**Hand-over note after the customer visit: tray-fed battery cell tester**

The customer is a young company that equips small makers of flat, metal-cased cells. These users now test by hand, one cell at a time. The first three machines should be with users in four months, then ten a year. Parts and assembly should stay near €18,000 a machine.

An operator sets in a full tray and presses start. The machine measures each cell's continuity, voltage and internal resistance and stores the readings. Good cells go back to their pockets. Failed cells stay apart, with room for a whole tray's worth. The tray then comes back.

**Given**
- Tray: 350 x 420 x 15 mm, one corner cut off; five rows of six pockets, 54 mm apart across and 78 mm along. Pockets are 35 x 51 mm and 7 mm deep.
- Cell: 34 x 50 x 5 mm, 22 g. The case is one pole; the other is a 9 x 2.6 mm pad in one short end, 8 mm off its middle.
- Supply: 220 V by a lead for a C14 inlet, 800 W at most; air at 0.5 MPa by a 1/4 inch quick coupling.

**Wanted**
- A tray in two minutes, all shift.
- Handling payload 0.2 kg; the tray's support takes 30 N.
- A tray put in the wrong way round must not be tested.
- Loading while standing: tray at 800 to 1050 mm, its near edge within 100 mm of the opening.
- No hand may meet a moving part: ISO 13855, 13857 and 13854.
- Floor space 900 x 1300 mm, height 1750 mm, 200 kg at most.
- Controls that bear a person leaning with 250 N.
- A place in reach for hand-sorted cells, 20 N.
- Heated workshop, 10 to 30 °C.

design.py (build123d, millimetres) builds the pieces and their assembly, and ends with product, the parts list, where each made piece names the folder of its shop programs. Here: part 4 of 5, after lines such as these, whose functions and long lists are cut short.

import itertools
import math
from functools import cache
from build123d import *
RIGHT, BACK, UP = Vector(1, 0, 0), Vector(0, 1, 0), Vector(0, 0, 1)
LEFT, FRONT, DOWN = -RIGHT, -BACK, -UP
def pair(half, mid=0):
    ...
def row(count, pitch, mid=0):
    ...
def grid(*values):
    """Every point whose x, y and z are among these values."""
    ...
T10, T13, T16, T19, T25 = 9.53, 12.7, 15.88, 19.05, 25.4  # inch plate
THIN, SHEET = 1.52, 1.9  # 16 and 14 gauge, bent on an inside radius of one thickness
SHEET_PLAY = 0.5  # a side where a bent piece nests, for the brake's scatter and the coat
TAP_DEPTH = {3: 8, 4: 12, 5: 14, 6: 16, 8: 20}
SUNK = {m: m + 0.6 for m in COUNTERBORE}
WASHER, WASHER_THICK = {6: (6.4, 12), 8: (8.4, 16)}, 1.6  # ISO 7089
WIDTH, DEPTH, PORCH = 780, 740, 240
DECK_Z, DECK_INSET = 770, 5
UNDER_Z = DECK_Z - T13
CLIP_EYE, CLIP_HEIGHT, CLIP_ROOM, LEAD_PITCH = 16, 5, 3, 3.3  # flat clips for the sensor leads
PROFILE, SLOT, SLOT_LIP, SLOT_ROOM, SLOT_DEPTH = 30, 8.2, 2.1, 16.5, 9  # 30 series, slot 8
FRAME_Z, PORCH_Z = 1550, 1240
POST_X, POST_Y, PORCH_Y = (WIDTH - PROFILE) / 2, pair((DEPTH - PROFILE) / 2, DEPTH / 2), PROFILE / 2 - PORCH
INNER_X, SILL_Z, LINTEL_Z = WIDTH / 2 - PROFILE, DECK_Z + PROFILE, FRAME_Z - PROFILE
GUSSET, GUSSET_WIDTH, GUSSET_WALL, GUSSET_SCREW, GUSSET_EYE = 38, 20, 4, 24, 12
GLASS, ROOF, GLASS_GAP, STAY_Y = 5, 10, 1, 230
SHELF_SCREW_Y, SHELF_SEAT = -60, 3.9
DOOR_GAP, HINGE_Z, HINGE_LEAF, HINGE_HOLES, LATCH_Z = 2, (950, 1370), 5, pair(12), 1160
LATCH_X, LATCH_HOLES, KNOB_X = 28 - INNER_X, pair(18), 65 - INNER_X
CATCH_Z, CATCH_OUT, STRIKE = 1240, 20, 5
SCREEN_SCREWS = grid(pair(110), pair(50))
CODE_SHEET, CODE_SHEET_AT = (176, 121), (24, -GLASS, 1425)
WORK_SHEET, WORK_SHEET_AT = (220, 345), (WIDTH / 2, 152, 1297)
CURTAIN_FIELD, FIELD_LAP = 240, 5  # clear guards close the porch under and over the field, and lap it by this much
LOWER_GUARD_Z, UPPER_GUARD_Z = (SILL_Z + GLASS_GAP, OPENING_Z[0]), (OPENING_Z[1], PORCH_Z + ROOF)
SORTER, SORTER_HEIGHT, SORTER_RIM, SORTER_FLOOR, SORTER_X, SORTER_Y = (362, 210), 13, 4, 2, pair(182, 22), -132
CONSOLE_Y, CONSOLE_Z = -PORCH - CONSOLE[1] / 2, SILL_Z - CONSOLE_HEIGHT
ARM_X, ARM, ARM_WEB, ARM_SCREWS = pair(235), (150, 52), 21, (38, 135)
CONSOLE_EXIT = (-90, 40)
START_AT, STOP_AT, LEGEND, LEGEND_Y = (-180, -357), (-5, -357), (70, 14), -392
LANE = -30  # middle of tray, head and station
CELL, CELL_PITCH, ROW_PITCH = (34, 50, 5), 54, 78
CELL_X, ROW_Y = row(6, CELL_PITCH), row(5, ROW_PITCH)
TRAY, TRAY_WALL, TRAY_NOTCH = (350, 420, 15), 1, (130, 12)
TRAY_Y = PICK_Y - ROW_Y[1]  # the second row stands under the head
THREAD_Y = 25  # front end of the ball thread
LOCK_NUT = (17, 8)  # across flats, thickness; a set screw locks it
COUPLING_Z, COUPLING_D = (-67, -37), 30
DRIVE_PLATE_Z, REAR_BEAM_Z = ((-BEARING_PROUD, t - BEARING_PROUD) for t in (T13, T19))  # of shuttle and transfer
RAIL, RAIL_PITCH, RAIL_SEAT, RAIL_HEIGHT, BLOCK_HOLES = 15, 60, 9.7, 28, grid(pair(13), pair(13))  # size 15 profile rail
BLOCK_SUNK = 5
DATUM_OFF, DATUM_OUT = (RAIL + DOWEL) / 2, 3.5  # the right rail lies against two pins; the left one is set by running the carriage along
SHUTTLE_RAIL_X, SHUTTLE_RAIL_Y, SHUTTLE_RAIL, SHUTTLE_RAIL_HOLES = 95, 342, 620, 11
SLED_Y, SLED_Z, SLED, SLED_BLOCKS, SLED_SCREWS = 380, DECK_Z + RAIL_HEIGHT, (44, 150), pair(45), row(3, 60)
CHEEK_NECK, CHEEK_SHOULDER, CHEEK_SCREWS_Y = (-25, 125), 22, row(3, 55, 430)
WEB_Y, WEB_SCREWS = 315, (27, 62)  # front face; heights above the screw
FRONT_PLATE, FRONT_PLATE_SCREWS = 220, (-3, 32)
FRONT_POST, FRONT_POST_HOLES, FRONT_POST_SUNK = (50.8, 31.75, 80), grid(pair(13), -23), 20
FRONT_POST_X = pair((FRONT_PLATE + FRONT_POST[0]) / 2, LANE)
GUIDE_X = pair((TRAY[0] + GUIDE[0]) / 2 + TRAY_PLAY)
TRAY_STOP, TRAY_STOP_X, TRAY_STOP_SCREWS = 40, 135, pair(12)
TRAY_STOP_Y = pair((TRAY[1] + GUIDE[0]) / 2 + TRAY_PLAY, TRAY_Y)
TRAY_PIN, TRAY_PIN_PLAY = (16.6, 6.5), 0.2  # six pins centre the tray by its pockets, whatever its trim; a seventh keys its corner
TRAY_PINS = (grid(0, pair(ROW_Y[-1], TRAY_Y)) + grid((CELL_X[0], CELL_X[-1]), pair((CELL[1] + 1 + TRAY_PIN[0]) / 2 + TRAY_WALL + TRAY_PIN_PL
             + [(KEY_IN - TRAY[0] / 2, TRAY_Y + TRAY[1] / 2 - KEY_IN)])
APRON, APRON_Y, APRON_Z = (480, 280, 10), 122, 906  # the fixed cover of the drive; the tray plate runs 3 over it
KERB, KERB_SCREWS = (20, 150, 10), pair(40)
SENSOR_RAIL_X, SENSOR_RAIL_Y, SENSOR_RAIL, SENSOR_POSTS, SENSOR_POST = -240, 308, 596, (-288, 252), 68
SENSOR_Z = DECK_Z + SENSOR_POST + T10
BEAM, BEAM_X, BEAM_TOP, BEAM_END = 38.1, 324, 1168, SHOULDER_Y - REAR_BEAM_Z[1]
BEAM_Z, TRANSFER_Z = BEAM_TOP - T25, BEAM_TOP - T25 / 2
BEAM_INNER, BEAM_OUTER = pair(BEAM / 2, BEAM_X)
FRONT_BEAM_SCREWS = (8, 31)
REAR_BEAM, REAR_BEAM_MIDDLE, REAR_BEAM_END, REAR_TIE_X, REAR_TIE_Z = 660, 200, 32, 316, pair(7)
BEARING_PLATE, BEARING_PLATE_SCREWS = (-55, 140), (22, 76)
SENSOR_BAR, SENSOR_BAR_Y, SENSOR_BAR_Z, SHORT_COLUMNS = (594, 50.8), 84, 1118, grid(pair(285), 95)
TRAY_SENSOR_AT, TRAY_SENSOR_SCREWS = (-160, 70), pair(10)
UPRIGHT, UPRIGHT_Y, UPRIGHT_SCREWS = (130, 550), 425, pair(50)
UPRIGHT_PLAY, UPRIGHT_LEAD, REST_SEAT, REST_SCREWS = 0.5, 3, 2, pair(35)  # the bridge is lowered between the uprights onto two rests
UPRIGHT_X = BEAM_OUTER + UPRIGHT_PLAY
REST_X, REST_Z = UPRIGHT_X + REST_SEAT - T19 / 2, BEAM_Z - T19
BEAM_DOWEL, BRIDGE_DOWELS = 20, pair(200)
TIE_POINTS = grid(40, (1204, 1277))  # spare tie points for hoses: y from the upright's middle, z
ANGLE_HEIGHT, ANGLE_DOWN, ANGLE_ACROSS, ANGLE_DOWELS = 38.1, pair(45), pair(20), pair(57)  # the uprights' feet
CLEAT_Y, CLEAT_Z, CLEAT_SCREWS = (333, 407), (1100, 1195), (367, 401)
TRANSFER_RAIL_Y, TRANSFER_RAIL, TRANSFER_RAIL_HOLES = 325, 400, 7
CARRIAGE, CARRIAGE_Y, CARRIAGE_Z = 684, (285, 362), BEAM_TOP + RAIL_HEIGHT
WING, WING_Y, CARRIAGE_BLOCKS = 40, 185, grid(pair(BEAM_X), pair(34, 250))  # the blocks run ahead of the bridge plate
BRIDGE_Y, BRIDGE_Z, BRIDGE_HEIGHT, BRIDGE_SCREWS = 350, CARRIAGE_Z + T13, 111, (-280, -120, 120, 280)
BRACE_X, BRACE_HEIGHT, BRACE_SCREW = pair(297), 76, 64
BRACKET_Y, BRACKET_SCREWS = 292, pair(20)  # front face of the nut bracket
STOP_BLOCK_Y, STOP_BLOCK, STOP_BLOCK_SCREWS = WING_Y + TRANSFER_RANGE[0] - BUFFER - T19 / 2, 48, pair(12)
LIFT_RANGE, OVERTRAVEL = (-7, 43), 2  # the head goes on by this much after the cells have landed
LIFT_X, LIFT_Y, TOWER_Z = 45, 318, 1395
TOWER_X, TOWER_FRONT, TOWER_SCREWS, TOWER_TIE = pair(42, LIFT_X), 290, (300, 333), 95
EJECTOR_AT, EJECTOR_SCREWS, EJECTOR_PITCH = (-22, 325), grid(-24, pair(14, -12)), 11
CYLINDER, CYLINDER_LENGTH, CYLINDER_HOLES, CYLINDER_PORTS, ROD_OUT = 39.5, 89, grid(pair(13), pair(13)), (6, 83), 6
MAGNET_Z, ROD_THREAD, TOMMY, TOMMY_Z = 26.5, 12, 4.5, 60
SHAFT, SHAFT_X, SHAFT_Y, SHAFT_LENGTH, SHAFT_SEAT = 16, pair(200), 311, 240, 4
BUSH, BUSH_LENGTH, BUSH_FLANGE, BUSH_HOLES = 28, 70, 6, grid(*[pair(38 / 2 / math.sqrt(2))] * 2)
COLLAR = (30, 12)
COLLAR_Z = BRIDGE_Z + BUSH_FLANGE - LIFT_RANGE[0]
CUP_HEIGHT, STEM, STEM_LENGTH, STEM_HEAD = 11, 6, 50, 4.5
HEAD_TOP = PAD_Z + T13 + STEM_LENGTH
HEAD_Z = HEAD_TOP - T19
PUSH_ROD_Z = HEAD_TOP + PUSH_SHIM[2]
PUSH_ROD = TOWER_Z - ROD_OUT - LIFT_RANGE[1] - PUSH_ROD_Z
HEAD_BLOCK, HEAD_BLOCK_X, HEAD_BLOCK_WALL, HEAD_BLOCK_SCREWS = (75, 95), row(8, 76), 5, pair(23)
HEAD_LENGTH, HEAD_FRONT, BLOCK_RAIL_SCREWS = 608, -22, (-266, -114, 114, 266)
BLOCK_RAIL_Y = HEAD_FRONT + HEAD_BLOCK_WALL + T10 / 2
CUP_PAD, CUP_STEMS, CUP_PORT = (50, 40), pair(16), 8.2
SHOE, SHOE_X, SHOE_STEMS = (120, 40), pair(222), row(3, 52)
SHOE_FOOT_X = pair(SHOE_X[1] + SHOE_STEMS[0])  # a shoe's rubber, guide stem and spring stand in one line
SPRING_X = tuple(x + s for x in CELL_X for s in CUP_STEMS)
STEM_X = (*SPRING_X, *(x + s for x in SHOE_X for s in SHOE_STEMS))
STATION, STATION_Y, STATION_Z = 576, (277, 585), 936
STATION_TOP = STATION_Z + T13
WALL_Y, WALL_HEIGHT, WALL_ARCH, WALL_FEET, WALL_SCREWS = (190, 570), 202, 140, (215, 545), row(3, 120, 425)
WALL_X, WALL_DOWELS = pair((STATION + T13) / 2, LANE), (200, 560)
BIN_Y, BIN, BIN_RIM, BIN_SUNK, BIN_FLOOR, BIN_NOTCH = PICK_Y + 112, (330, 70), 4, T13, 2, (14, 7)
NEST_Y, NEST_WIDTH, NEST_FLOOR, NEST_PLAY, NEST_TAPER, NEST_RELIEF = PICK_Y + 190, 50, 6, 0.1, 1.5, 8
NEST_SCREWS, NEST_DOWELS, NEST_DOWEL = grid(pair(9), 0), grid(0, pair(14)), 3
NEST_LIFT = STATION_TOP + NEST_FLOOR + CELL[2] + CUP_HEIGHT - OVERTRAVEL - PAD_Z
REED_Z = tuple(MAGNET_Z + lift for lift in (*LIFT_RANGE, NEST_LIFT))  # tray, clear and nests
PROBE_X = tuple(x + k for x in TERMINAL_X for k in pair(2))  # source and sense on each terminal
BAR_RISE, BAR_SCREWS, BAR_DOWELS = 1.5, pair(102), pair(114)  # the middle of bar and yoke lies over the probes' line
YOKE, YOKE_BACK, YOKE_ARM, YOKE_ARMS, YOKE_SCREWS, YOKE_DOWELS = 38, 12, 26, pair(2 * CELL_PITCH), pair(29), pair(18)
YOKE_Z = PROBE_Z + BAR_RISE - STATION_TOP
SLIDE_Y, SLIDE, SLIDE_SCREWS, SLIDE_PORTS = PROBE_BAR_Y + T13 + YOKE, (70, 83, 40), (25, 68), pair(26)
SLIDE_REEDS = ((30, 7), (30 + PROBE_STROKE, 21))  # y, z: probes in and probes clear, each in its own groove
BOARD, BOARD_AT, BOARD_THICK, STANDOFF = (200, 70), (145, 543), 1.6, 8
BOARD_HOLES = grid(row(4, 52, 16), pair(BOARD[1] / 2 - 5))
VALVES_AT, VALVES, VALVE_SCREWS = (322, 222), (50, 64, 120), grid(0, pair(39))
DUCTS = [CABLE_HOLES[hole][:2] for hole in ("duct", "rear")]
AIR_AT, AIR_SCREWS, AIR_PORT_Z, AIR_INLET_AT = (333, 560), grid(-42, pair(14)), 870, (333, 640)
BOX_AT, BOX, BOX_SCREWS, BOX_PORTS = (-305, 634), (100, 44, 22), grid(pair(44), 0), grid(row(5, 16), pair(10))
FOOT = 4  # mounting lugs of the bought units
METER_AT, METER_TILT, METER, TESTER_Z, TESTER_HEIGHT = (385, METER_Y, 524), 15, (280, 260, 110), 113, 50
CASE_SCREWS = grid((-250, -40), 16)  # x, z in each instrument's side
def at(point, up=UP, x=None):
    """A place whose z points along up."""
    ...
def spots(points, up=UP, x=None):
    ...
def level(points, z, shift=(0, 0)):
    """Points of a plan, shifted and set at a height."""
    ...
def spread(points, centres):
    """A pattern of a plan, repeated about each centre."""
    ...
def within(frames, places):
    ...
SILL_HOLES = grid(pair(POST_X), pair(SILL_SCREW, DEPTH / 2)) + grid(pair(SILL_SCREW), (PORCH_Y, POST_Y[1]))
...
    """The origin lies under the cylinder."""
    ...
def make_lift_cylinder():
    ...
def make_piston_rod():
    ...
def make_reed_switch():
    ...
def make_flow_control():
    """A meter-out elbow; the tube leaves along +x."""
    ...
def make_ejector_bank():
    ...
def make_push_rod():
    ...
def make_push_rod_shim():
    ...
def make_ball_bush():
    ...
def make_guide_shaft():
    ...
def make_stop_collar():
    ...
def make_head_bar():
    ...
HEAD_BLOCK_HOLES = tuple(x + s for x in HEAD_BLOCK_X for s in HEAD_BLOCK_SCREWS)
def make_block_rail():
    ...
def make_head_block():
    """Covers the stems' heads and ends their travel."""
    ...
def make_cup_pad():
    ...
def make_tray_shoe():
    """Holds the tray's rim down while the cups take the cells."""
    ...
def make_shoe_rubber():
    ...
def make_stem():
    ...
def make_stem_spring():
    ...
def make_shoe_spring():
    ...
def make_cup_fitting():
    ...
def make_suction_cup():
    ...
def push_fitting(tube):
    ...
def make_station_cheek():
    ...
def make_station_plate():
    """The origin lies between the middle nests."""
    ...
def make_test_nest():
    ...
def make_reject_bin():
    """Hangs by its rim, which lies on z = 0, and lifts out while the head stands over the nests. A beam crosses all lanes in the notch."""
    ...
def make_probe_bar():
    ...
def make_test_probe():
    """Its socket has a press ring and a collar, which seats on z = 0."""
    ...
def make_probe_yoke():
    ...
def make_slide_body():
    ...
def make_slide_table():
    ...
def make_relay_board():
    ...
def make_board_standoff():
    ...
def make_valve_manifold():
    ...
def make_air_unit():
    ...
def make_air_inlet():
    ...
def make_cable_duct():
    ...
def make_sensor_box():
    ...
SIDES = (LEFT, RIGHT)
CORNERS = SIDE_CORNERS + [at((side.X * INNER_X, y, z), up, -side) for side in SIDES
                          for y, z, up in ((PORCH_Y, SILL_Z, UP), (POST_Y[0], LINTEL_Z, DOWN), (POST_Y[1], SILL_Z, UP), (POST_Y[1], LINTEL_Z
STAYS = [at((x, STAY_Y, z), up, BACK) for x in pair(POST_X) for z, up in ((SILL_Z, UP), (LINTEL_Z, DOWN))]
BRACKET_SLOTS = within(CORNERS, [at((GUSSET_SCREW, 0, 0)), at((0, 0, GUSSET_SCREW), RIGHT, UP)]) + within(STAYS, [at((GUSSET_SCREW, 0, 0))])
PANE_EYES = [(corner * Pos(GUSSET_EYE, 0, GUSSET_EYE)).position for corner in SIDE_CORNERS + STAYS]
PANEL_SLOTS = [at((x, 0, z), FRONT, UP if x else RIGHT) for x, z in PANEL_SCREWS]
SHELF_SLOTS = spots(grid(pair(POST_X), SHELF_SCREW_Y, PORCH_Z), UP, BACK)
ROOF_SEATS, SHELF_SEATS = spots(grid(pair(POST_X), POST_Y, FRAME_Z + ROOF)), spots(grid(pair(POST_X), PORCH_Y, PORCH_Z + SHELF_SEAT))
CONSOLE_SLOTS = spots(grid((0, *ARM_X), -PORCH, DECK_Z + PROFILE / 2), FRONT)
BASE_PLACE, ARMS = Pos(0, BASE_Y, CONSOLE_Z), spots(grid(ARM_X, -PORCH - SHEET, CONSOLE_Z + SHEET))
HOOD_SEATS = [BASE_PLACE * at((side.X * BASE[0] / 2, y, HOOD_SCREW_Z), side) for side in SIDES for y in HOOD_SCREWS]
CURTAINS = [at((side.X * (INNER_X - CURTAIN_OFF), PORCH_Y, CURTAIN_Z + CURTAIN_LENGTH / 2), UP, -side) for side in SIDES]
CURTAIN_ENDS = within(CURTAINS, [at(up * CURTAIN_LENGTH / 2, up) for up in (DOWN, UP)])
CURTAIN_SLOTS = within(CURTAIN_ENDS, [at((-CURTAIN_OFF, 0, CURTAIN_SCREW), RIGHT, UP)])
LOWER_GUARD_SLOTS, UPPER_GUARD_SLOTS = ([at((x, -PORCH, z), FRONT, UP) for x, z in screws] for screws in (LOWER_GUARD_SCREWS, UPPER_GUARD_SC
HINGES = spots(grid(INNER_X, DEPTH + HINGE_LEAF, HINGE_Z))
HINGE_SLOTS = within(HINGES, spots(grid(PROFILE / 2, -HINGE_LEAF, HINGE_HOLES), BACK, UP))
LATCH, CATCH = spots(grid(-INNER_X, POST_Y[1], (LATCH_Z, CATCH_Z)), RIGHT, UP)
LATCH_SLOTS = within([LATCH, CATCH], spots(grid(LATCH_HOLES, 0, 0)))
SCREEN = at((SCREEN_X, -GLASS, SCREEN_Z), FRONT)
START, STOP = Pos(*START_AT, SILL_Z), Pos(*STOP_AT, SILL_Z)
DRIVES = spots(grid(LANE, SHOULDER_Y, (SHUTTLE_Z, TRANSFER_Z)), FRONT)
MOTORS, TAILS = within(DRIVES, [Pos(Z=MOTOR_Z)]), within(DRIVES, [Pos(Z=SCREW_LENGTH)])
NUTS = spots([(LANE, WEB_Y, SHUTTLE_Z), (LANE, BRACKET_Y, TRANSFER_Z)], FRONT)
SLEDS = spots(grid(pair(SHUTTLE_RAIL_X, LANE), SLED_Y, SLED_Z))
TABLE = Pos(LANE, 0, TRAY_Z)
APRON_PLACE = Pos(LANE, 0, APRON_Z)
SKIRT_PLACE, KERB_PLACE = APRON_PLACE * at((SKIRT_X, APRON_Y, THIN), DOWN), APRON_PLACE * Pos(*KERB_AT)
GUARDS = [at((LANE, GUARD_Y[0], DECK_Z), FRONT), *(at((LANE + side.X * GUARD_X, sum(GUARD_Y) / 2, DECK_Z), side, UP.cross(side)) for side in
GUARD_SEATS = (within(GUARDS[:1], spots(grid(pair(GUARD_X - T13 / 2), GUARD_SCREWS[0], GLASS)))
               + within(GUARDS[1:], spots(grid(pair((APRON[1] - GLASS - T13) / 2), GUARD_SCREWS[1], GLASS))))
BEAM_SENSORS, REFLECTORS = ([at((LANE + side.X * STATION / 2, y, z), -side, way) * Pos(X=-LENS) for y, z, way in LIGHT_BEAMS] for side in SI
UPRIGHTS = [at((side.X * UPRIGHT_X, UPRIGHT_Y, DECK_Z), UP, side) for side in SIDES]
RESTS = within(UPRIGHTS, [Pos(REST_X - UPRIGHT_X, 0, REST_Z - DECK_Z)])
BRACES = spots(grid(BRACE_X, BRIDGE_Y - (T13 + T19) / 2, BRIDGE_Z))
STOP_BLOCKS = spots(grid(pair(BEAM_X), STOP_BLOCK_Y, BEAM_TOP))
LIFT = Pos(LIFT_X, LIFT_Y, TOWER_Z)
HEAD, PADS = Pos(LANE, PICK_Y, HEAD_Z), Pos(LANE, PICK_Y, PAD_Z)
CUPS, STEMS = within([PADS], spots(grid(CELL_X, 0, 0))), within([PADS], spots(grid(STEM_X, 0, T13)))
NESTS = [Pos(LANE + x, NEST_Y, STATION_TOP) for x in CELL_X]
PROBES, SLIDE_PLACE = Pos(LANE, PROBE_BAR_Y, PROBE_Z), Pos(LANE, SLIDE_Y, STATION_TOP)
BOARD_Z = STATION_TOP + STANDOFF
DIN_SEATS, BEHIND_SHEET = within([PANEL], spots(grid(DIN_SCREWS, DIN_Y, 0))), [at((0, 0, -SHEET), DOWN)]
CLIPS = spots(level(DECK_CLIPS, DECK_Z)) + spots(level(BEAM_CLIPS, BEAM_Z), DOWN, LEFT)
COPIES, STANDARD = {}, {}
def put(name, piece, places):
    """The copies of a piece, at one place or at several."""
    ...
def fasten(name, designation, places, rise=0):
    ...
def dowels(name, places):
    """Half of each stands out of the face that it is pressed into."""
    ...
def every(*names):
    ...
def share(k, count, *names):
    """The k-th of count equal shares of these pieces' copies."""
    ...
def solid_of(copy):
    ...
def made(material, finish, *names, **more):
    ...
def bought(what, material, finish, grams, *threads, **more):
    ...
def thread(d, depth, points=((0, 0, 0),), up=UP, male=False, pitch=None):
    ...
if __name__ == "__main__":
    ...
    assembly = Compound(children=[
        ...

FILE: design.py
        *fasten("Shuttle datum pin", "ISO2338 5x12", spots(level(SHUTTLE_DATUM, DECK_Z + DATUM_OUT)), -12),  # Shuttle datum pin
        *put("Shuttle block", make_rail_block(), within(SLEDS, spots(grid(0, SLED_BLOCKS, -RAIL_HEIGHT)))),  # Shuttle block
        *put("Shuttle foot", make_shuttle_foot(), SLEDS),  # Shuttle foot
        *fasten("Shuttle block screw", "ISO4762 M4x12", within(SLEDS, spots(level(spread(BLOCK_HOLES, grid(0, SLED_BLOCKS)), T13 - BLOCK_SUNK)))),  # Shuttle block screw
        *put("Shuttle cheek", make_shuttle_cheek(), within(SLEDS, [Pos(Z=T13)])),  # Shuttle cheek
        *fasten("Cheek screw", "ISO4762 M5x16", within(SLEDS, spots(grid(0, SLED_SCREWS, SUNK[5]), DOWN))),  # Cheek screw
        *put("Nut web", make_nut_web(), NUTS[0]),  # Nut web
        *fasten("Web screw", "ISO4762 M5x25", [NUTS[0] * at((side.X * SHUTTLE_RAIL_X, y, -T19 / 2), side) for side in SIDES for y in WEB_SCREWS], T13 / 2),  # Web screw
        *put("Shuttle drive plate", make_shuttle_drive_plate(), DRIVES[0]),  # Shuttle drive plate
        *fasten("Drive plate screw", "ISO4762 M6x25", spots(level(PLATE_FEET, UNDER_Z), DOWN)),  # Drive plate screw
        *put("Shuttle front plate", make_shuttle_front_plate(), TAILS[0]),  # Shuttle front plate
        *put("Front post", make_front_post(), spots(grid(FRONT_POST_X, THREAD_Y, DECK_Z))),  # Front post
        *fasten("Front plate screw", "ISO4762 M5x60", [TAILS[0] * at((side.X * FRONT_PLATE / 2, y, T16 / 2), side) for side in SIDES for y in FRONT_PLATE_SCREWS], FRONT_POST[0]),  # Front plate screw
        *fasten("Front post screw", "ISO4762 M6x70", spots(level(FRONT_POST_SCREWS, DECK_Z + FRONT_POST[2] - FRONT_POST_SUNK))),  # Front post screw
        *put("Tray plate", make_tray_plate(), TABLE),  # Tray plate
        *fasten("Tray plate screw", "ISO10642 M5x20", within([TABLE], spots(grid(pair(SHUTTLE_RAIL_X), CHEEK_SCREWS_Y, 0)))),  # Tray plate screw
        *put("Tray guide", make_tray_guide(), within([TABLE], spots(grid(GUIDE_X, TRAY_Y, 0)))),  # Tray guide
        *put("Tray stop", make_tray_stop(), within([TABLE], spots(grid(TRAY_STOP_X, TRAY_STOP_Y, 0), UP, BACK))),  # Tray stop
        *fasten("Locator screw", "ISO10642 M4x20", within([TABLE], spots(level(LOCATOR_SCREWS, T13)))),  # Locator screw
        *put("Tray pin", make_tray_pin(), within([TABLE], spots(level(TRAY_PINS, 0)))),  # Tray pin
        *fasten("Tray pin screw", "ISO10642 M4x14", within([TABLE], spots(level(TRAY_PINS, TRAY_PIN[1])))),  # Tray pin screw
        *put("Apron post", make_apron_post(), spots(level(APRON_FEET, DECK_Z))),  # Apron post
        *fasten("Apron post screw", "ISO4762 M4x20", spots(level(APRON_FEET, UNDER_Z), DOWN)),  # Apron post screw
        *put("Apron", make_apron(), APRON_PLACE),  # Apron
        *fasten("Apron screw", "ISO10642 M4x20", spots(level(APRON_FEET, APRON_Z))),  # Apron screw
        *put("Front guard", make_front_guard(), GUARDS[0]),  # Front guard
        *put("Side guard", make_side_guard(), GUARDS[1:]),  # Side guard
        *fasten("Guard screw", "ISO7380 M4x12", GUARD_SEATS),  # Guard screw
        *put("Apron kerb", make_apron_kerb(), KERB_PLACE),  # Apron kerb
        *fasten("Kerb screw", "ISO7380 M4x20", within([KERB_PLACE], spots(level(KERB_HOLES, KERB[2])))),  # Kerb screw
        *put("Shuttle skirt", make_shuttle_skirt(), SKIRT_PLACE),  # Shuttle skirt
        *fasten("Skirt screw", "ISO7380 M4x10", within([SKIRT_PLACE], spots(level(SKIRT_HOLES, 0), DOWN))),  # Skirt screw
        *put("Cell tray", make_cell_tray(), TABLE * Pos(Y=TRAY_Y)),  # Cell tray
        *put("Test cell", make_test_cell(), within([TABLE * Pos(Y=TRAY_Y)], spots(grid(CELL_X, ROW_Y[:1] + ROW_Y[2:], TRAY_WALL)))),  # Test cell
        *put("Lifted cell", make_test_cell(), within(CUPS, [Pos(Z=-CUP_HEIGHT - CELL[2])])),  # Lifted cell
        *put("Sensor post", make_sensor_post(), spots(level(SENSOR_FEET, DECK_Z))),  # Sensor post
        *put("Sensor rail", make_sensor_rail(), Pos(SENSOR_RAIL_X, SENSOR_RAIL_Y, SENSOR_Z)),  # Sensor rail
        *fasten("Sensor post stud", "ISO4026 M5x20", spots(level(SENSOR_FEET, DECK_Z)), 10),  # Sensor post stud
        *fasten("Sensor post screw", "ISO4762 M5x20", spots(level(SENSOR_FEET, SENSOR_Z))),  # Sensor post screw
        # A2, bridge and row transfer
        *put("Column", make_column(), spots(level(COLUMNS, DECK_Z))),  # Column
        *put("Short column", make_short_column(), spots(level(SHORT_COLUMNS, DECK_Z))),  # Short column
        *fasten("Column screw", "ISO4762 M8x30", spots(level(COLUMNS + SHORT_COLUMNS, UNDER_Z), DOWN)),  # Column screw
        *put("Sensor bar", make_sensor_bar(), Pos(0, SENSOR_BAR_Y, SENSOR_BAR_Z)),  # Sensor bar
        *fasten("Sensor bar screw", "ISO7380 M8x30", spots(level(SHORT_COLUMNS, SENSOR_BAR_Z + T16))),  # Sensor bar screw
        *put("Tray sensor", make_tray_sensor(), Pos(*TRAY_SENSOR_AT, SENSOR_BAR_Z)),  # Tray sensor
        *fasten("Tray sensor screw", "ISO4762 M4x25", spots(level(grid(TRAY_SENSOR_SCREWS, 0), SENSOR_BAR_Z + T16, TRAY_SENSOR_AT))),  # Tray sensor screw
        *put("Upright", make_upright(), within(UPRIGHTS, [Pos(X=T16 / 2)])),  # Upright
        *put("Upright foot", make_upright_foot(), within(UPRIGHTS, [Pos(X=-T25 / 2)])),  # Upright foot
        *fasten("Upright screw", "ISO4762 M8x40", within(UPRIGHTS, spots(grid(-T25, ANGLE_ACROSS, ANGLE_HEIGHT / 2), LEFT))),  # Upright screw
        *fasten("Upright foot screw", "ISO4762 M8x50", spots(level(ANGLE_SCREWS, DECK_Z + ANGLE_HEIGHT))),  # Upright foot screw
        *put("Beam rest", make_beam_rest(), RESTS),  # Beam rest
        *fasten("Rest screw", "ISO7380 M6x30", within(UPRIGHTS, spots(grid(T16, REST_SCREWS, REST_Z + T19 / 2 - DECK_Z), RIGHT))),  # Rest screw
        *fasten("Tie point screw", "ISO4762 M6x12", spots([(UPRIGHT_X + T16, UPRIGHT_Y + y, z) for y, z in TIE_POINTS], RIGHT)),  # Tie point screw
        *dowels("Foot dowel", spots(level(ANGLE_PINS, DECK_Z), DOWN)),  # Foot dowel
        *dowels("Beam dowel", spots(grid(pair(REST_X), UPRIGHT_Y + BEAM_DOWEL, BEAM_Z), DOWN)),  # Beam dowel
        *dowels("Bridge dowel", spots(grid(BRIDGE_DOWELS, BRIDGE_Y, BRIDGE_Z), DOWN)),  # Bridge dowel
        *put("Hose cleat", make_hose_cleat(), spots(grid(UPRIGHT_X + T16, CLEAT_Y[0], CLEAT_Z))),  # Hose cleat
        *fasten("Cleat screw", "ISO4762 M4x25", spots(grid(UPRIGHT_X + 2 * T16, CLEAT_SCREWS, CLEAT_Z), RIGHT)),  # Cleat screw
        *put("Left beam", make_left_beam(), Pos(-BEAM_X, 0, TRANSFER_Z)),  # Left beam
        *put("Right beam", make_right_beam(), Pos(BEAM_X, 0, TRANSFER_Z)),  # Right beam
        *put("Front beam", make_front_beam(), Pos(0, THREAD_Y, TRANSFER_Z)),  # Front beam
        *put("Transfer drive plate", make_transfer_drive_plate(), DRIVES[1]),  # Transfer drive plate
        *fasten("Tie screw", "ISO4762 M5x50", [at((side.X * BEAM_OUTER, THREAD_Y + y, TRANSFER_Z), side) for y in FRONT_BEAM_SCREWS for side in SIDES]),  # Tie screw
        *fasten("Rear tie screw", "ISO4762 M5x30", within(DRIVES[1:], spots(grid(pair(REAR_TIE_X, -LANE), REAR_TIE_Z, REAR_BEAM_Z[0]), DOWN))),  # Rear tie screw
        *fasten("Beam screw", "ISO4762 M6x30", within(RESTS, spots(grid(0, UPRIGHT_SCREWS, 0), DOWN))),  # Beam screw
        *fasten("Column top screw", "ISO7380 M8x40", spots(level(COLUMNS, BEAM_TOP))),  # Column top screw
        *put("Bearing plate", make_bearing_plate(), TAILS[1]),  # Bearing plate
        *fasten("Bearing plate screw", "ISO4762 M5x20", within(TAILS[1:], spots(grid(BEARING_PLATE_SCREWS, 0, T16 - SUNK[5])))),  # Bearing plate screw
        *put("Transfer rail", make_transfer_rail(), spots(grid(pair(BEAM_X), TRANSFER_RAIL_Y, BEAM_TOP))),  # Transfer rail
        *fasten("Transfer rail screw", "ISO4762 M4x20", spots(grid(pair(BEAM_X), row(TRANSFER_RAIL_HOLES, RAIL_PITCH, TRANSFER_RAIL_Y), BEAM_TOP + RAIL_SEAT))),  # Transfer rail screw
        *fasten("Transfer datum pin", "ISO2338 5x12", spots(level(TRANSFER_DATUM, BEAM_TOP + DATUM_OUT)), -12),  # Transfer datum pin
        *put("Transfer block", make_rail_block(), spots(level(CARRIAGE_BLOCKS, BEAM_TOP))),  # Transfer block
        *put("Stop block", make_stop_block(), STOP_BLOCKS),  # Stop block
        *fasten("Stop block screw", "ISO4762 M5x60", within(STOP_BLOCKS, spots(grid(STOP_BLOCK_SCREWS, 0, STOP_BLOCK)))),  # Stop block screw
        *put("Carriage plate", make_carriage_plate(), Pos(0, BRIDGE_Y, CARRIAGE_Z)),  # Carriage plate
        *fasten("Carriage screw", "ISO4762 M4x12", spots(level(CARRIAGE_SCREWS, BRIDGE_Z - BLOCK_SUNK))),  # Carriage screw
        *put("Nut bracket", make_nut_bracket(), NUTS[1]),  # Nut bracket
        *fasten("Nut bracket screw", "ISO4762 M5x25", spots(level(grid(BRACKET_SCREWS, T19 / 2), BRIDGE_Z, (LANE, BRACKET_Y)))),  # Nut bracket screw
        *put("Bridge plate", make_bridge_plate(), Pos(0, BRIDGE_Y, BRIDGE_Z)),  # Bridge plate
        *fasten("Bridge screw", "ISO7380 M6x25", spots(grid(BRIDGE_SCREWS, BRIDGE_Y, CARRIAGE_Z), DOWN) + within(BRACES, [at((0, 0, -T13), DOWN)])),  # Bridge screw
        *put("Bridge brace", make_bridge_brace(), BRACES),  # Bridge brace
        *fasten("Brace screw", "ISO4762 M6x30", within(BRACES, [at((0, -T19 / 2, BRACE_SCREW), FRONT)])),  # Brace screw
        # A3, lift and head
        *put("Tower plate", make_tower_plate(), spots(grid(TOWER_X, TOWER_FRONT, BRIDGE_Z))),  # Tower plate
        *put("Tower top", make_tower_top(), LIFT),  # Tower top
        *fasten("Tower screw", "ISO4762 M5x16", spots(grid(TOWER_X, TOWER_SCREWS, CARRIAGE_Z + SUNK[5]), DOWN) + spots(grid(TOWER_X, TOWER_SCREWS, TOWER_Z - SUNK[5]))),  # Tower screw
        *fasten("Tower tie screw", "ISO4762 M5x25", spots(grid(TOWER_X, BRIDGE_Y + T13 / 2, BRIDGE_Z + TOWER_TIE), BACK)),  # Tower tie screw
        *put("Lift cylinder", make_lift_cylinder(), LIFT),  # Lift cylinder
        *put("Piston rod", make_piston_rod(), Pos(LIFT_X, LIFT_Y, PUSH_ROD_Z + PUSH_ROD)),  # Piston rod
        *put("Lift reed switch", make_reed_switch(), [LIFT * at(side * (CYLINDER / 2 - 3) + UP * z, side, UP) for z, side in zip(REED_Z, (FRONT, FRONT, BACK))]),  # Lift reed switch
        *fasten("Cylinder screw", "ISO4762 M5x20", within([LIFT], spots(level(CYLINDER_HOLES, -T13), DOWN))),  # Cylinder screw
        *put("Flow control", make_flow_control(), within([LIFT], spots(grid(CYLINDER / 2, 0, CYLINDER_PORTS), RIGHT)) + within([SLIDE_PLACE], spots(grid(SLIDE_PORTS, SLIDE[1], 12), BACK, UP))),  # Flow control
        *put("Ejector bank", make_ejector_bank(), Pos(*EJECTOR_AT, TOWER_Z)),  # Ejector bank
        *fasten("Ejector screw", "ISO4762 M4x20", spots(level(EJECTOR_SCREWS, TOWER_Z - T13, EJECTOR_AT), DOWN)),  # Ejector screw
        *put("Push rod", make_push_rod(), Pos(LIFT_X, LIFT_Y, PUSH_ROD_Z)),  # Push rod
        *put("Push rod shim", make_push_rod_shim(), Pos(LIFT_X, LIFT_Y, HEAD_TOP)),  # Push rod shim
        *fasten("Push rod stud", "ISO4026 M6x20", [at((LIFT_X, LIFT_Y, PUSH_ROD_Z + PUSH_ROD), DOWN)], 10),  # Push rod stud
        *fasten("Push rod screw", "ISO4762 M6x35", [at((LIFT_X, LIFT_Y, HEAD_Z), DOWN)]),  # Push rod screw
        *put("Ball bush", make_ball_bush(), spots(level(SHAFTS, BRIDGE_Z), DOWN)),  # Ball bush
        *fasten("Bush screw", "ISO4762 M4x12", spots(level(spread(BUSH_HOLES, SHAFTS), BRIDGE_Z + 2))),  # Bush screw
        *put("Guide shaft", make_guide_shaft(), spots(level(SHAFTS, HEAD_TOP - SHAFT_SEAT))),  # Guide shaft
        *fasten("Shaft screw", "ISO4762 M8x30", spots(level(SHAFTS, HEAD_Z), DOWN)),  # Shaft screw
        *put("Stop collar", make_stop_collar(), spots(level(SHAFTS, COLLAR_Z))),  # Stop collar
        *fasten("Collar screw", "ISO4026 M6x8", spots(level(SHAFTS, COLLAR_Z + COLLAR[1] / 2, (0, -SHAFT / 2)), FRONT), 8),  # Collar screw
        *put("Head bar", make_head_bar(), HEAD),  # Head bar
        *put("Block rail", make_block_rail(), HEAD * Pos(0, BLOCK_RAIL_Y, T19)),  # Block rail
        *fasten("Block rail screw", "ISO4762 M3x25", within([HEAD], spots(grid(BLOCK_RAIL_SCREWS, BLOCK_RAIL_Y, 0), DOWN))),  # Block rail screw
        *put("Head block", make_head_block(), within([HEAD], spots(grid(HEAD_BLOCK_X, HEAD_FRONT, T19)))),  # Head block
        *fasten("Head block screw", "ISO7380 M3x12", within([HEAD], spots(grid(HEAD_BLOCK_HOLES, HEAD_FRONT, T19 + T10 / 2), FRONT))),  # Head block screw
        *put("Cup pad", make_cup_pad(), CUPS),  # Cup pad
        *put("Cup fitting", make_cup_fitting(), CUPS),  # Cup fitting
        *put("Suction cup", make_suction_cup(), CUPS),  # Suction cup
        *put("Tube fitting", push_fitting(4), within(CUPS, [at((0, CUP_PAD[1] / 2, CUP_PORT), BACK)])),  # Tube fitting
        *put("Tray shoe", make_tray_shoe(), within([PADS], spots(grid(SHOE_X, 0, 0)))),  # Tray shoe
        *put("Shoe rubber", make_shoe_rubber(), within([PADS], spots(grid(SHOE_FOOT_X, 0, 0)))),  # Shoe rubber
        *put("Cup stem", make_stem(), STEMS[:12]),  # Cup stem
        *put("Shoe stem", make_stem(), STEMS[12:]),  # Shoe stem
        *put("Stem spring", make_stem_spring(), within([PADS], spots(grid(SPRING_X, 0, T13)))),  # Stem spring
        *put("Shoe spring", make_shoe_spring(), within([PADS], spots(grid(SHOE_FOOT_X, 0, T13)))),  # Shoe spring
        # A4 and test station
        *put("Station cheek", make_station_cheek(), spots(grid(WALL_X, NEST_Y, DECK_Z))),  # Station cheek
        *fasten("Station foot screw", "ISO4762 M6x25", spots(grid(WALL_X, WALL_FEET, UNDER_Z), DOWN)),  # Station foot screw
        *dowels("Station dowel", spots(level(STATION_PINS, DECK_Z), DOWN)),  # Station dowel
        *put("Station plate", make_station_plate(), Pos(LANE, NEST_Y, STATION_TOP)),  # Station plate
        *fasten("Station screw", "ISO4762 M5x25", [at((x, y, STATION_Z + T13 / 2), side) for x, side in zip(WALL_X, SIDES) for y in WALL_SCREWS], T13 / 2),  # Station screw
        *fasten("Landing bolt", "ISO4017 M6x45", spots(grid(WALL_X, NEST_Y, HEAD_Z + NEST_LIFT)), -4),  # Landing bolt
        *fasten("Landing nut", "ISO4032 M6", spots(grid(WALL_X, NEST_Y, DECK_Z + WALL_HEIGHT))),  # Landing nut
        *put("Test nest", make_test_nest(), NESTS),  # Test nest
        *fasten("Nest dowel", "ISO2338 3x10", within(NESTS, spots(level(NEST_DOWELS, -5)))),  # Nest dowel
        *fasten("Nest screw", "ISO4762 M3x10", within(NESTS, spots(level(NEST_SCREWS, NEST_FLOOR - SUNK[3])))),  # Nest screw
        *put("Reject bin", make_reject_bin(), Pos(LANE, BIN_Y, STATION_TOP)),  # Reject bin
        *put("Bin sensor", make_flat_sensor(), BEAM_SENSORS[0]),  # Bin sensor
        *put("Height sensor", make_flat_sensor(), BEAM_SENSORS[1]),  # Height sensor
        *put("Reflector", make_reflector(), REFLECTORS),  # Reflector
        *put("Slide body", make_slide_body(), SLIDE_PLACE),  # Slide body
        *put("Slide table", make_slide_table(), SLIDE_PLACE),  # Slide table

        *put("Slide reed switch", make_reed_switch(), within([SLIDE_PLACE], spots([(3 - SLIDE[0] / 2, y, z) for y, z in SLIDE_REEDS], LEFT))),  # Slide reed switch
        *fasten("Slide screw", "ISO10642 M5x20", within([SLIDE_PLACE], spots(grid(0, SLIDE_SCREWS, -T13), DOWN))),  # Slide screw
        *put("Probe yoke", make_probe_yoke(), PROBES * Pos(0, T13, BAR_RISE)),  # Probe yoke
        *fasten("Yoke screw", "ISO4762 M5x20", within([PROBES], spots(grid(YOKE_SCREWS, T13 + YOKE - YOKE_BACK, BAR_RISE), FRONT))),  # Yoke screw
        *dowels("Yoke dowel", within([PROBES], spots(grid(YOKE_DOWELS, T13 + YOKE, BAR_RISE), BACK) + spots(grid(BAR_DOWELS, T13, BAR_RISE), FRONT))),  # Yoke dowel
        *put("Probe bar", make_probe_bar(), PROBES),  # Probe bar
        *fasten("Probe bar screw", "ISO7380 M4x20", within([PROBES], spots(grid(BAR_SCREWS, 0, BAR_RISE), FRONT))),  # Probe bar screw
        *put("Test probe", make_test_probe(), within([PROBES], spots(grid(PROBE_X, 0, 0), FRONT))),  # Test probe
        *put("Relay board", make_relay_board(), Pos(*BOARD_AT, BOARD_Z)),  # Relay board
        *put("Board standoff", make_board_standoff(), spots(level(BOARD_HOLES, STATION_TOP, BOARD_AT))),  # Board standoff
        *fasten("Board screw", "ISO7380 M3x6", spots(level(BOARD_HOLES, BOARD_Z + BOARD_THICK, BOARD_AT))),  # Board screw
        # air and wiring on the deck
        *put("Valve manifold", make_valve_manifold(), Pos(*VALVES_AT, DECK_Z)),  # Valve manifold
        *put("Air unit", make_air_unit(), Pos(*AIR_AT, DECK_Z)),  # Air unit
        *put("Air inlet", make_air_inlet(), at((*AIR_INLET_AT, UNDER_Z), DOWN)),  # Air inlet
        *put("Cable duct", make_cable_duct(), spots(level(DUCTS, DECK_Z))),  # Cable duct
        *put("Lead clip", make_lead_clip(), CLIPS),  # Lead clip
        *fasten("Clip screw", "ISO7380 M4x10", within(CLIPS, [Pos(X=CLIP_EYE)]), CLIP_HEIGHT),  # Clip screw
        *fasten("Unit screw", "ISO4762 M5x12", spots(level(UNIT_SCREWS, DECK_Z + FOOT))),  # Unit screw
        *put("Sensor box", make_sensor_box(), Pos(*BOX_AT, DECK_Z)),  # Sensor box
        *fasten("Sensor box screw", "ISO4762 M4x30", spots(level(BOX_SCREWS, DECK_Z + BOX[2], BOX_AT))),  # Sensor box screw
        # enclosure
        *put("Main post", make_main_post(), spots(grid(pair(POST_X), POST_Y, DECK_Z))),  # Main post
        *put("Porch post", make_porch_post(), spots(grid(pair(POST_X), PORCH_Y, DECK_Z))),  # Porch post
        *put("Cross rail", make_cross_rail(), spots(grid(-INNER_X, POST_Y, FRAME_Z - PROFILE / 2), RIGHT)),  # Cross rail
        *put("Cross sill", make_cross_sill(), spots(grid(-INNER_X, (PORCH_Y, POST_Y[1]), SILL_Z - PROFILE / 2), RIGHT)),  # Cross sill
        *put("Side rail", make_side_rail(), spots(grid(pair(POST_X), PROFILE, FRAME_Z - PROFILE / 2), BACK, LEFT)),  # Side rail
        *put("Side sill", make_side_sill(), spots(grid(pair(POST_X), PROFILE, SILL_Z - PROFILE / 2), BACK, LEFT)),  # Side sill
        *put("Porch rail", make_porch_rail(), spots(grid(pair(POST_X), 0, (SILL_Z - PROFILE / 2, PORCH_Z - PROFILE / 2)), FRONT)),  # Porch rail
        *fasten("Sill screw", "ISO4762 M6x30", spots(level(SILL_HOLES, SILL_Z - SLOT_DEPTH))),  # Sill screw
        *put("Corner bracket", make_corner_bracket(), CORNERS + STAYS),  # Corner bracket
        *put("Hammer nut", make_hammer_nut(), BRACKET_SLOTS + PANEL_SLOTS + SHELF_SLOTS + CONSOLE_SLOTS + CURTAIN_SLOTS + HINGE_SLOTS + LATCH_SLOTS + LOWER_GUARD_SLOTS + UPPER_GUARD_SLOTS),  # Hammer nut
        *fasten("Bracket screw", "ISO7380 M6x12", BRACKET_SLOTS, GUSSET_WALL),  # Bracket screw
        *put("Roof", make_roof(), Pos(0, DEPTH / 2, FRAME_Z)),  # Roof
        *fasten("Roof washer", "ISO7089 M8", ROOF_SEATS),  # Roof washer
        *fasten("Roof screw", "ISO7380 M8x25", ROOF_SEATS, WASHER_THICK),  # Roof screw
        *put("Shelf", make_shelf(), Pos(Z=PORCH_Z)),  # Shelf
        *fasten("Shelf post washer", "ISO7089 M8", SHELF_SEATS),  # Shelf post washer
        *fasten("Shelf post screw", "ISO7380 M8x20", SHELF_SEATS, WASHER_THICK),  # Shelf post screw
        *fasten("Shelf washer", "ISO7089 M6", SHELF_SLOTS, SHELF_SEAT),  # Shelf washer
        *fasten("Shelf screw", "ISO7380 M6x12", SHELF_SLOTS, SHELF_SEAT + WASHER_THICK),  # Shelf screw
        *put("Front panel", make_front_panel(), at((0, 0, PORCH_Z + ROOF), FRONT)),  # Front panel
        *fasten("Front panel washer", "ISO7089 M6", PANEL_SLOTS, GLASS),  # Front panel washer
        *fasten("Front panel screw", "ISO7380 M6x14", PANEL_SLOTS, GLASS + WASHER_THICK),  # Front panel screw
        *put("Side panel", make_side_panel(), [at((side.X * (WIDTH / 2 - GLASS), DEPTH / 2, (SILL_Z + LINTEL_Z) / 2), side) for side in SIDES]),  # Side panel
        *put("Porch panel", make_porch_panel(), [at((side.X * (WIDTH / 2 - GLASS), (PROFILE - PORCH) / 2, (DECK_Z + PORCH_Z) / 2), side) for side in SIDES]),  # Porch panel
        *fasten("Pane screw", "ISO7380 M4x10", [at(eye, SIDES[eye.X > 0]) for eye in PANE_EYES], PROFILE / 2),  # Pane screw
        *put("Rear door", make_rear_door(), Pos(0, DEPTH, LATCH_Z)),  # Rear door
        *put("Frame leaf", make_frame_leaf(), HINGES),  # Frame leaf
        *put("Door leaf", make_door_leaf(), HINGES),  # Door leaf
        *fasten("Hinge screw", "ISO10642 M6x12", HINGE_SLOTS, HINGE_LEAF),  # Hinge screw
        *fasten("Door screw", "ISO10642 M6x16", within(HINGES, spots(grid(-PROFILE / 2, 0, HINGE_HOLES), BACK))),  # Door screw
        *fasten("Door nut", "ISO4032 M6", within(HINGES, spots(grid(-PROFILE / 2, -HINGE_LEAF - GLASS, HINGE_HOLES), FRONT))),  # Door nut
        *put("Door switch", make_door_switch(), LATCH),  # Door switch
        *fasten("Door switch screw", "ISO7380 M6x20", LATCH_SLOTS[:2], 13),  # Door switch screw
        *put("Door catch", make_door_catch(), CATCH),  # Door catch
        *fasten("Door catch screw", "ISO7380 M6x12", LATCH_SLOTS[2:], FOOT),  # Door catch screw
        *put("Catch strike", make_catch_strike(), at((CATCH_OUT - INNER_X, DEPTH - GLASS, CATCH_Z), FRONT, UP)),  # Catch strike
        *put("Door magnet", make_door_magnet(), at((LATCH_X, DEPTH - GLASS, LATCH_Z), FRONT, UP)),  # Door magnet
        *put("Door knob", make_door_knob(), at((KNOB_X, DEPTH, LATCH_Z), BACK)),  # Door knob
        *fasten("Door fitting screw", "ISO7380 M4x10", spots([(x, DEPTH, z) for x, z in DOOR_FITTINGS], BACK) + [at((KNOB_X, DEPTH - GLASS, LATCH_Z), FRONT)]),  # Door fitting screw
        *put("Touchscreen", make_touchscreen(), SCREEN),  # Touchscreen
        *put("Touchscreen glass", make_touchscreen_glass(), SCREEN),  # Touchscreen glass
        *fasten("Screen screw", "ISO7380 M4x10", within([SCREEN], spots(level(SCREEN_SCREWS, -GLASS), DOWN))),  # Screen screw
        *put("Code sheet", make_code_sheet(), at(CODE_SHEET_AT, FRONT)),  # Code sheet
        *put("Work sheet", make_work_sheet(), at(WORK_SHEET_AT, RIGHT)),  # Work sheet
        *put("Curtain bar", make_curtain_bar(), CURTAINS),  # Curtain bar
        *put("Curtain window", make_curtain_window(), CURTAINS),  # Curtain window
        *put("Curtain cap", make_curtain_cap(), CURTAIN_ENDS),  # Curtain cap
        *put("Curtain bracket", make_curtain_bracket(), CURTAIN_ENDS),  # Curtain bracket
        *fasten("Curtain screw", "ISO7380 M4x10", within(CURTAIN_ENDS, spots(grid(0, pair(6), SHEET)))),  # Curtain screw
        *fasten("Curtain post screw", "ISO7380 M6x10", CURTAIN_SLOTS, SHEET),  # Curtain post screw
        *put("Lower guard", make_lower_guard(), at((0, -PORCH, LOWER_GUARD_Z[0]), FRONT)),  # Lower guard
        *fasten("Lower guard washer", "ISO7089 M6", LOWER_GUARD_SLOTS, ROOF),  # Lower guard washer
        *fasten("Lower guard screw", "ISO7380 M6x18", LOWER_GUARD_SLOTS, ROOF + WASHER_THICK),  # Lower guard screw
        *put("Upper guard", make_upper_guard(), at((0, -PORCH, UPPER_GUARD_Z[0]), FRONT)),  # Upper guard
        *fasten("Upper guard washer", "ISO7089 M6", UPPER_GUARD_SLOTS, GLASS),  # Upper guard washer
        *fasten("Upper guard screw", "ISO7380 M6x14", UPPER_GUARD_SLOTS, GLASS + WASHER_THICK),  # Upper guard screw
        *put("Red tray", make_red_tray(), Pos(SORTER_X[0], SORTER_Y, PORCH_Z + ROOF)),  # Red tray
        *put("White tray", make_white_tray(), Pos(SORTER_X[1], SORTER_Y, PORCH_Z + ROOF + SORTER_FLOOR)),  # White tray
        *put("Yellow tray", make_yellow_tray(), Pos(SORTER_X[1], SORTER_Y, PORCH_Z + ROOF)),  # Yellow tray
        # console
        *put("Console base", make_console_base(), BASE_PLACE),  # Console base
        *put("Console arm", make_console_arm(), ARMS),  # Console arm
        *fasten("Console screw", "ISO7380 M6x10", CONSOLE_SLOTS[:1], SHEET),  # Console screw
        *fasten("Arm screw", "ISO4762 M6x30", CONSOLE_SLOTS[1:], SHEET + ARM_WEB),  # Arm screw
        *fasten("Floor screw", "ISO7380 M5x10", within(ARMS, spots([(0, -y, -SHEET) for y in ARM_SCREWS], DOWN))),  # Floor screw
        *put("Console grommet", make_cable_entry(), BASE_PLACE * Pos(*CONSOLE_EXIT)),  # Console grommet
        *put("Console hood", make_console_hood(), at((0, CONSOLE_Y, SILL_Z), DOWN)),  # Console hood
        *fasten("Hood nut", "CLINCH M4", within(HOOD_SEATS, BEHIND_SHEET)),  # Hood nut
        *fasten("Hood screw", "ISO7380 M4x8", HOOD_SEATS, SHEET + SHEET_PLAY),  # Hood screw
        *put("Legend plate", make_legend_plate(), spots(grid((START_AT[0], STOP_AT[0]), LEGEND_Y, SILL_Z))),  # Legend plate
        *put("Start body", make_start_body(), START),  # Start body
        *put("Start button", make_start_button(), START),  # Start button
        *put("Start nut", make_start_nut(), START * at((0, 0, -SHEET), DOWN)),  # Start nut
        *put("Stop body", make_stop_body(), STOP),  # Stop body
        *put("Stop mushroom", make_stop_mushroom(), STOP),  # Stop mushroom
        *put("Stop nut", make_stop_nut(), STOP * at((0, 0, -SHEET), DOWN)),  # Stop nut
        *put("Stop contacts", make_stop_contacts(), STOP),  # Stop contacts
    ])

    SERVO = "AC servo motor 200 W 220 V, 60 flange, 0.64 N m, with 17-bit encoder"
    BALL_SCREW = "ball screw and nut 12 x 10, thread 520 long, 3.8 kN"
    ANGULAR, DEEP_GROOVE = "angular contact ball bearing 7000 A, sealed, 10 x 26 x 8", "deep groove ball bearing 608-2RS, 8 x 22 x 7"
    LONG_RAIL, SHORT_RAIL = (f"profile rail 15 with two carriages of 11.4 kN, cut {length} long" for length in (SHUTTLE_RAIL, TRANSFER_RAIL))
    AIR_CYLINDER = "compact air cylinder 25 x 50, rod tapped M6, with three reed switches"
    AIR_SLIDE = "air cylinder slide table 20 x 10, with stop screw, pin hole and slot, and two reed switches"
    CUP = "vacuum suction cup 15 mm, flat, nitrile, M5 male, 6 N"
    LEVELLER = "levelling foot M12 x 80, base 60, rubber pad, 500 kg"
    HINGE = "hinge for profile 30, 56 x 48"
    HMI = "touchscreen panel 7 inch, 24 V 10 W"
    LIGHT_CURTAIN = f"safety light curtain {CURTAIN_FIELD} mm, 14 mm resolution, 24 V 3 W"
    BENCH_METER, BENCH_TESTER = "bench meter for voltage and 1 kHz resistance, 220 V 15 W", "bench continuity tester with two isolated channels, 220 V 10 W"
    START_BUTTON = "panel push button 16 mm, momentary, green, 2 NO, 3 A"
    STOP_BUTTON = "emergency stop button 22 mm, low 40 mm head, twist release, 2 NC"
    BEAM_SENSOR = "flat retro-reflective photoelectric sensor 32 x 12 x 8, laser spot 2, range 1 m, 24 V"
    WORK_PIECE = bought("flat metal-cased work piece 34 x 50 x 5, with an insulated terminal in one end", "aluminium", "aluminium", 22, prop=True)
    ROTOR = "Ball screw", "Fixed inner ring", "Floating inner ring", "Circlip", "Bearing spacer", "Lock nut", "Lock nut screw", "Coupling", "Coupling screw", "Servo shaft"
    AXES = "shuttle", "transfer"
    SPRUNG = {**{f"cup {k + 1}": share(k, 6, "Cup pad", "Cup stem", "Cup fitting", "Suction cup", "Tube fitting", "Lifted cell") for k in range(6)},
              **{f"shoe {k + 1}": share(k, 2, "Tray shoe", "Shoe stem", "Shoe rubber") for k in range(2)}}
    PRESSED, FREED = ({body: by for body in SPRUNG if "cup" in body} for by in (OVERTRAVEL, 0))
    STEM_BODY = dict(zip(STEM_X, (body for body, copies in SPRUNG.items() for copy in copies if "stem" in copy)))
    block_over = lambda copy: min(every("Head block"), key=lambda cap: abs(solid_of(cap).position.X - solid_of(copy).position.X))

    product = {
        "name": "Tray-fed battery cell tester",
        "yearly": 10,
        "pieces": {
            **made("mild steel S235", "#a9b08c paint", "Stand leg", "Stand cross rail", "Stand side rail", "Stand pad", "Earth lug", "Foot plate"),
            **made("aluminium 6063-T6", "aluminium", "Main post", "Porch post", "Cross rail", "Cross sill", "Side rail", "Side sill", "Porch rail"),
            **made("aluminium 6061-T6", "aluminium", "Deck", "Drive housing", "Shuttle foot", "Shuttle cheek", "Nut web", "Shuttle drive plate",
                   "Shuttle front plate", "Front post", "Sensor rail", "Sensor bar", "Upright", "Upright foot", "Left beam", "Right beam", "Front beam",
                   "Transfer drive plate", "Bearing plate", "Stop block", "Carriage plate", "Nut bracket", "Bridge plate", "Tower plate", "Tower top",
                   "Block rail", "Head block", "Cup pad", "Tray shoe", "Station cheek", "Station plate", "Probe yoke", "Console arm", "Tray plate", "Apron post",
                   "Beam rest", "Bridge brace"),
            **made("aluminium 6061-T6", "dark grey anodised aluminium", "Head bar"),
            **made("aluminium 5052-H32", "aluminium", "Shuttle skirt"),
            **made("stainless steel 303", "stainless steel", "Column", "Short column", "Sensor post", "Bearing spacer"),
            **made("stainless steel 303", "stainless steel", "Push rod", threads=thread(6, TAP_DEPTH[6], [(0, 0, PUSH_ROD)]) + thread(6, TAP_DEPTH[6], up=DOWN)),
            **made("stainless steel 304", "stainless steel", "Stem spring", "Shoe spring"),
            **made("galvanised steel DX51D", "zinc steel", "Control chassis", "Instrument cradle", "Curtain bracket", "Shuttle dog", "Transfer dog"),
            **made("steel DC01", "#1d4538 paint", "Console hood", "Console base"),
            **made("aluminium 5052-H32", "#a9b08c paint", "Control cover"),
            **made("acrylic", "clear", "Roof", "Shelf", "Front panel", "Side panel", "Porch panel", "Rear door", "Front guard", "Side guard", "Apron kerb",
                   "Lower guard", "Upper guard"),
            **made("phenolic laminate", "#a8998a plastic", "Apron", "Probe bar"),
            **made("phenolic laminate", "#b06a28 plastic", "Hose cleat"),
            **made("acetal (POM)", "white plastic", "Tray guide", "Tray stop", "Tray pin", "Test nest"),
            **made("acetal (POM)", "black plastic", "Reject bin"),
            **made("ABS", "#b81c3c plastic", "Red tray"),
            **made("ABS", "white plastic", "White tray", "Legend plate"),
            **made("ABS", "#d2b92c plastic", "Yellow tray"),
            **made("card", "white paper", "Code sheet", "Work sheet"),
            **made("FR4", "green plastic", "Relay board"),
            **STANDARD,  # threads that travel or turn with an axis are set with medium threadlocker
            "Servo motor": bought(SERVO, "aluminium", "black paint", 720),
            "Servo shaft": bought(SERVO, "steel", "bright steel", 100),
            "Coupling": bought("jaw coupling 30 x 30, bores 8 and 14, for set screws", "aluminium", "aluminium", 45,
                               thread(4, 8, [(0, COUPLING_D / 2, COUPLING_Z[0] + 5.5)], BACK), thread(4, 11, [(0, COUPLING_D / 2, COUPLING_Z[1] - 5.5)], BACK)),
            "Ball screw": bought(BALL_SCREW, "bearing steel", "bright steel", 460, thread(10, 16, [(0, 0, -20)], male=True, pitch=1)),
            "Ball nut": bought(BALL_SCREW, "bearing steel", "grey steel", 137),
            "Fixed inner ring": bought(ANGULAR, "bearing steel", "ground steel", 7),
            "Fixed outer ring": bought(ANGULAR, "bearing steel", "ground steel", 13),
            "Floating inner ring": bought(DEEP_GROOVE, "bearing steel", "ground steel", 4),
            "Floating outer ring": bought(DEEP_GROOVE, "bearing steel", "ground steel", 8),
            "Bearing shim": bought("pack of shim rings DIN 988 19 x 26, 0.3 to 0.8", "steel", "bright steel", 1),
            "Push rod shim": bought("pack of shim rings DIN 988 6 x 12, made up from 0.5 to 5.5", "steel", "bright steel", 2),
            "Lock nut": bought("ball screw lock nut M10 x 1, 17 across flats, for a set screw M3", "steel", "blackened steel", 11,
                               thread(10, LOCK_NUT[1], up=DOWN, pitch=1), thread(3, 3.5, [(0, LOCK_NUT[0] / 2, LOCK_NUT[1] / 2)], BACK)),
            "Deck shim": bought("pack of slotted machine shims 40 x 40 for M8, made up from 0.5 to 4", "stainless steel", "stainless steel", 21),
            **dict.fromkeys(("Deck washer", "Pad washer"), bought("hardened clamping washer DIN 6340 M8, 23 x 4", "hardened steel", "blackened steel", 11.3)),
            "Circlip": bought("shaft circlip DIN 471 8 x 0.8, groove 7.6 x 0.9", "spring steel", "blackened steel", 0.2, flexible=True),
            **dict.fromkeys(("Front buffer", "Rear buffer"), bought("urethane buffer 20 x 20, stud M6 x 10", "polyurethane", "black rubber", 12, thread(6, 10, male=True))),
            "Shuttle rail": bought(LONG_RAIL, "bearing steel", "ground steel", 900),
            "Transfer rail": bought(SHORT_RAIL, "bearing steel", "ground steel", 580),
            "Shuttle block": bought(LONG_RAIL, "bearing steel", "ground steel", 180, thread(4, 5, level(BLOCK_HOLES, RAIL_HEIGHT))),
            "Transfer block": bought(SHORT_RAIL, "bearing steel", "ground steel", 180, thread(4, 5, level(BLOCK_HOLES, RAIL_HEIGHT))),
            "Axis sensor": bought("flat inductive proximity sensor 32 x 12 x 8, range 4, 24 V", "PBT", "black plastic", 8),
            **dict.fromkeys(("Bin sensor", "Height sensor"), bought(BEAM_SENSOR, "PBT", "black plastic", 8)),
            "Reflector": bought("micro-prism reflector 32 x 12, screw M3", "acrylic", "light grey plastic", 2),
            "Tray sensor": bought("photoelectric sensor 32 x 20 x 24 with background suppression, set from 40 to 200, 24 V", "zinc", "#8a7a74 paint", 40, thread(4, 11, grid(TRAY_SENSOR_SCREWS, 0, 0))),
            "Cell tray": bought("thermoformed stacking tray 350 x 420, 30 pockets, one corner cut", "PS", "white plastic", 230),  # the user's own, like the cells
            "Test cell": WORK_PIECE,
            "Lifted cell": WORK_PIECE,
            "Lift cylinder": bought(AIR_CYLINDER, "aluminium", "aluminium", 226, thread(5, 10, level(CYLINDER_HOLES, 0), DOWN), thread(5, 6, grid(CYLINDER / 2, 0, CYLINDER_PORTS), RIGHT)),
            "Piston rod": bought(AIR_CYLINDER, "stainless steel", "stainless steel", 49, thread(6, ROD_THREAD, up=DOWN)),
            "Lift reed switch": bought(AIR_CYLINDER, "PBT", "black plastic", 2),
            "Slide body": bought(AIR_SLIDE, "aluminium", "aluminium", 420, thread(5, 10, grid(0, SLIDE_SCREWS, 0), DOWN), thread(5, 6, grid(SLIDE_PORTS, SLIDE[1], 12), BACK)),
            "Slide table": bought(AIR_SLIDE, "steel", "ground steel", 420, thread(5, 10, grid(YOKE_SCREWS, 0, YOKE_Z), FRONT)),
            "Slide reed switch": bought(AIR_SLIDE, "PBT", "black plastic", 2),
            "Flow control": bought("meter-out flow control elbow M5, 6 mm tube", "brass", "nickel", 12, thread(5, 4, male=True)),
            "Tube fitting": bought("push-in pneumatic fitting M5, 4 mm tube, straight, 10 bar", "brass", "nickel", 7.6, thread(5, 4, male=True)),
            "Cup fitting": bought(CUP, "brass", "nickel", 2.1, thread(5, 4.5, up=DOWN, male=True)),
            "Suction cup": bought(CUP, "nitrile rubber", "black rubber", 0.46, flexible=True),
            **dict.fromkeys(("Cup stem", "Shoe stem"), bought("shoulder screw 6 x 50, M5, ISO 7379, 12.9", "steel", "blackened steel", 15, thread(5, 9.5, male=True))),
            "Shoe rubber": {"bought": "FOOT 10x3"},
            "Ball bush": bought("linear ball bush 16 x 28 x 70, long, flanged, 1230 N", "bearing steel", "ground steel", 230),
            "Guide shaft": bought(f"linear shaft 16 h6 x {SHAFT_LENGTH}, hardened and ground, end tapped M8", "hardened steel", "ground steel", 372, thread(8, TAP_DEPTH[8], up=DOWN)),
            "Stop collar": bought("shaft collar 16 x 30 x 12, for a set screw M6", "steel", "blackened steel", 46, thread(6, 7, [(0, -COLLAR[0] / 2, COLLAR[1] / 2)], FRONT)),
            "Test probe": bought("spring test probe in a press-in socket 2 mm, travel 3, 1.5 N, gold plated", "brass", "gold", 0.6),
            "Board standoff": bought("hexagon standoff M3 x 8, male and female", "brass", "nickel", 1.7, thread(3, 6, male=True), thread(3, 6, [(0, 0, STANDOFF)])),
            "Ejector bank": bought("manifold of six vacuum ejectors with valves, filters and vacuum switches, 24 V 12 W", "aluminium", "#3c3c46 paint", 420, thread(4, 10, level(EJECTOR_SCREWS, 0), DOWN)),
            "Valve manifold": bought("valve manifold: air take-off, monitored double dump valve and two 5/2 valves, one with reducer and single pilot check, piloted from ahead of the reducer, 24 V 6 W", "aluminium", "aluminium", 780),
            "Air unit": bought("filter-regulator with bracket, gauge and pressure switch, 8 mm tube", "aluminium", "dark grey paint", 380),
            "Air inlet": bought("bulkhead quick coupling plug 1/4 inch, M12, 8 mm tube", "brass", "nickel", 35, thread(12, T13, male=True)),
            "Cable duct": bought("cable duct 40 x 40 with foot", "PVC", "dark grey plastic", 130),
            "Lead clip": bought("flat cable clip 20 x 3, screw M4", "PA6", "black plastic", 1.1),
            "Sensor box": bought("sensor distribution box, ten M8 sockets", "PBT", "dark grey plastic", 130),
            "Levelling foot": bought(LEVELLER, "zinc steel", "zinc steel", 95, thread(12, 80, up=DOWN, male=True)),
            "Levelling base": bought(LEVELLER, "pa6", "black plastic", 26),
            "Corner bracket": bought("corner bracket for profile 30, 38 x 38 x 20, with panel thread M4", "aluminium", "grey steel", 22,
                                     *(thread(4, GUSSET_WALL, [(GUSSET_EYE, side.Y * GUSSET_WIDTH / 2, GUSSET_EYE)], side) for side in (FRONT, BACK))),
            "Hammer nut": bought("hammer nut M6 for slot 8, head 16 x 7.8", "mild steel", "zinc steel", 3.4, thread(6, 5.8, [(0, 0, -0.5)])),
            "Frame leaf": bought(HINGE, "zinc", "aluminium", 45),
            "Door leaf": bought(HINGE, "zinc", "aluminium", 40),
            "Door switch": bought("coded safety door switch, two channels, assured range 10, 24 V", "PBT", "black plastic", 35),
            "Door catch": bought("magnetic door catch for profile 30, floating poles, 40 N", "PA6", "black plastic", 30),
            "Catch strike": bought("strike plate for a magnetic door catch, tapped M4", "steel", "zinc steel", 26, thread(4, STRIKE, grid(LATCH_HOLES, 0, 0), DOWN)),
            "Door magnet": bought("coded magnet for a safety door switch", "PBT", "black plastic", 35, thread(4, 9, grid(LATCH_HOLES, 0, 0), DOWN)),
            "Door knob": bought("mushroom knob 22, M4", "bakelite", "black plastic", 6, thread(4, 9, up=DOWN)),
            "Touchscreen": bought(HMI, "PC-ABS", "black plastic", 780, thread(4, 7, level(SCREEN_SCREWS, 0), DOWN)),
            "Touchscreen glass": bought(HMI, "glass", "#4b5088 plastic", 40),
            "Curtain bar": bought(LIGHT_CURTAIN, "aluminium", "#b8962a paint", 200),
            "Curtain window": bought(LIGHT_CURTAIN, "acrylic", "black plastic", 14),
            "Curtain cap": bought(LIGHT_CURTAIN, "PBT", "black plastic", 25, thread(4, 10, grid(0, pair(6), 0))),
            "Start body": bought(START_BUTTON, "pa6", "#12702f plastic", 8, thread(16, 15, male=True, pitch=1)),
            "Start button": bought(START_BUTTON, "pa6", "#159a42 plastic", 1),
            "Start nut": bought(START_BUTTON, "brass", "nickel", 2.4, thread(16, 3, up=DOWN, pitch=1)),
            "Stop body": bought(STOP_BUTTON, "zinc", "chrome", 40, thread(22, 13, male=True, pitch=1.5)),
            "Stop mushroom": bought(STOP_BUTTON, "pa6", "red plastic", 14),
            "Stop nut": bought(STOP_BUTTON, "pa6", "grey plastic", 2, thread(22, 6, up=DOWN, pitch=1.5)),
            "Stop contacts": bought(STOP_BUTTON, "pa6", "grey plastic", 28),
            "Battery meter": bought(BENCH_METER, "steel", "grey paint", 2400, *(thread(4, 8, [(x, side.Y * METER[1] / 2, z) for x, z in CASE_SCREWS], side) for side in (FRONT, BACK))),
            "Meter front": bought(BENCH_METER, "ABS", "#2a3038 plastic", 50),
            "Meter display": bought(BENCH_METER, "glass", "#55763c plastic", 10),
            "Meter keys": bought(BENCH_METER, "ABS", "light grey plastic", 5),
            "Continuity tester": bought(BENCH_TESTER, "steel", "grey paint", 1500, *(thread(4, 8, [(x, side.Y * METER[1] / 2, z) for x, z in CASE_SCREWS], side) for side in (FRONT, BACK))),
            "Tester front": bought(BENCH_TESTER, "ABS", "black plastic", 20),
            "Tester keys": bought(BENCH_TESTER, "ABS", "light grey plastic", 2),
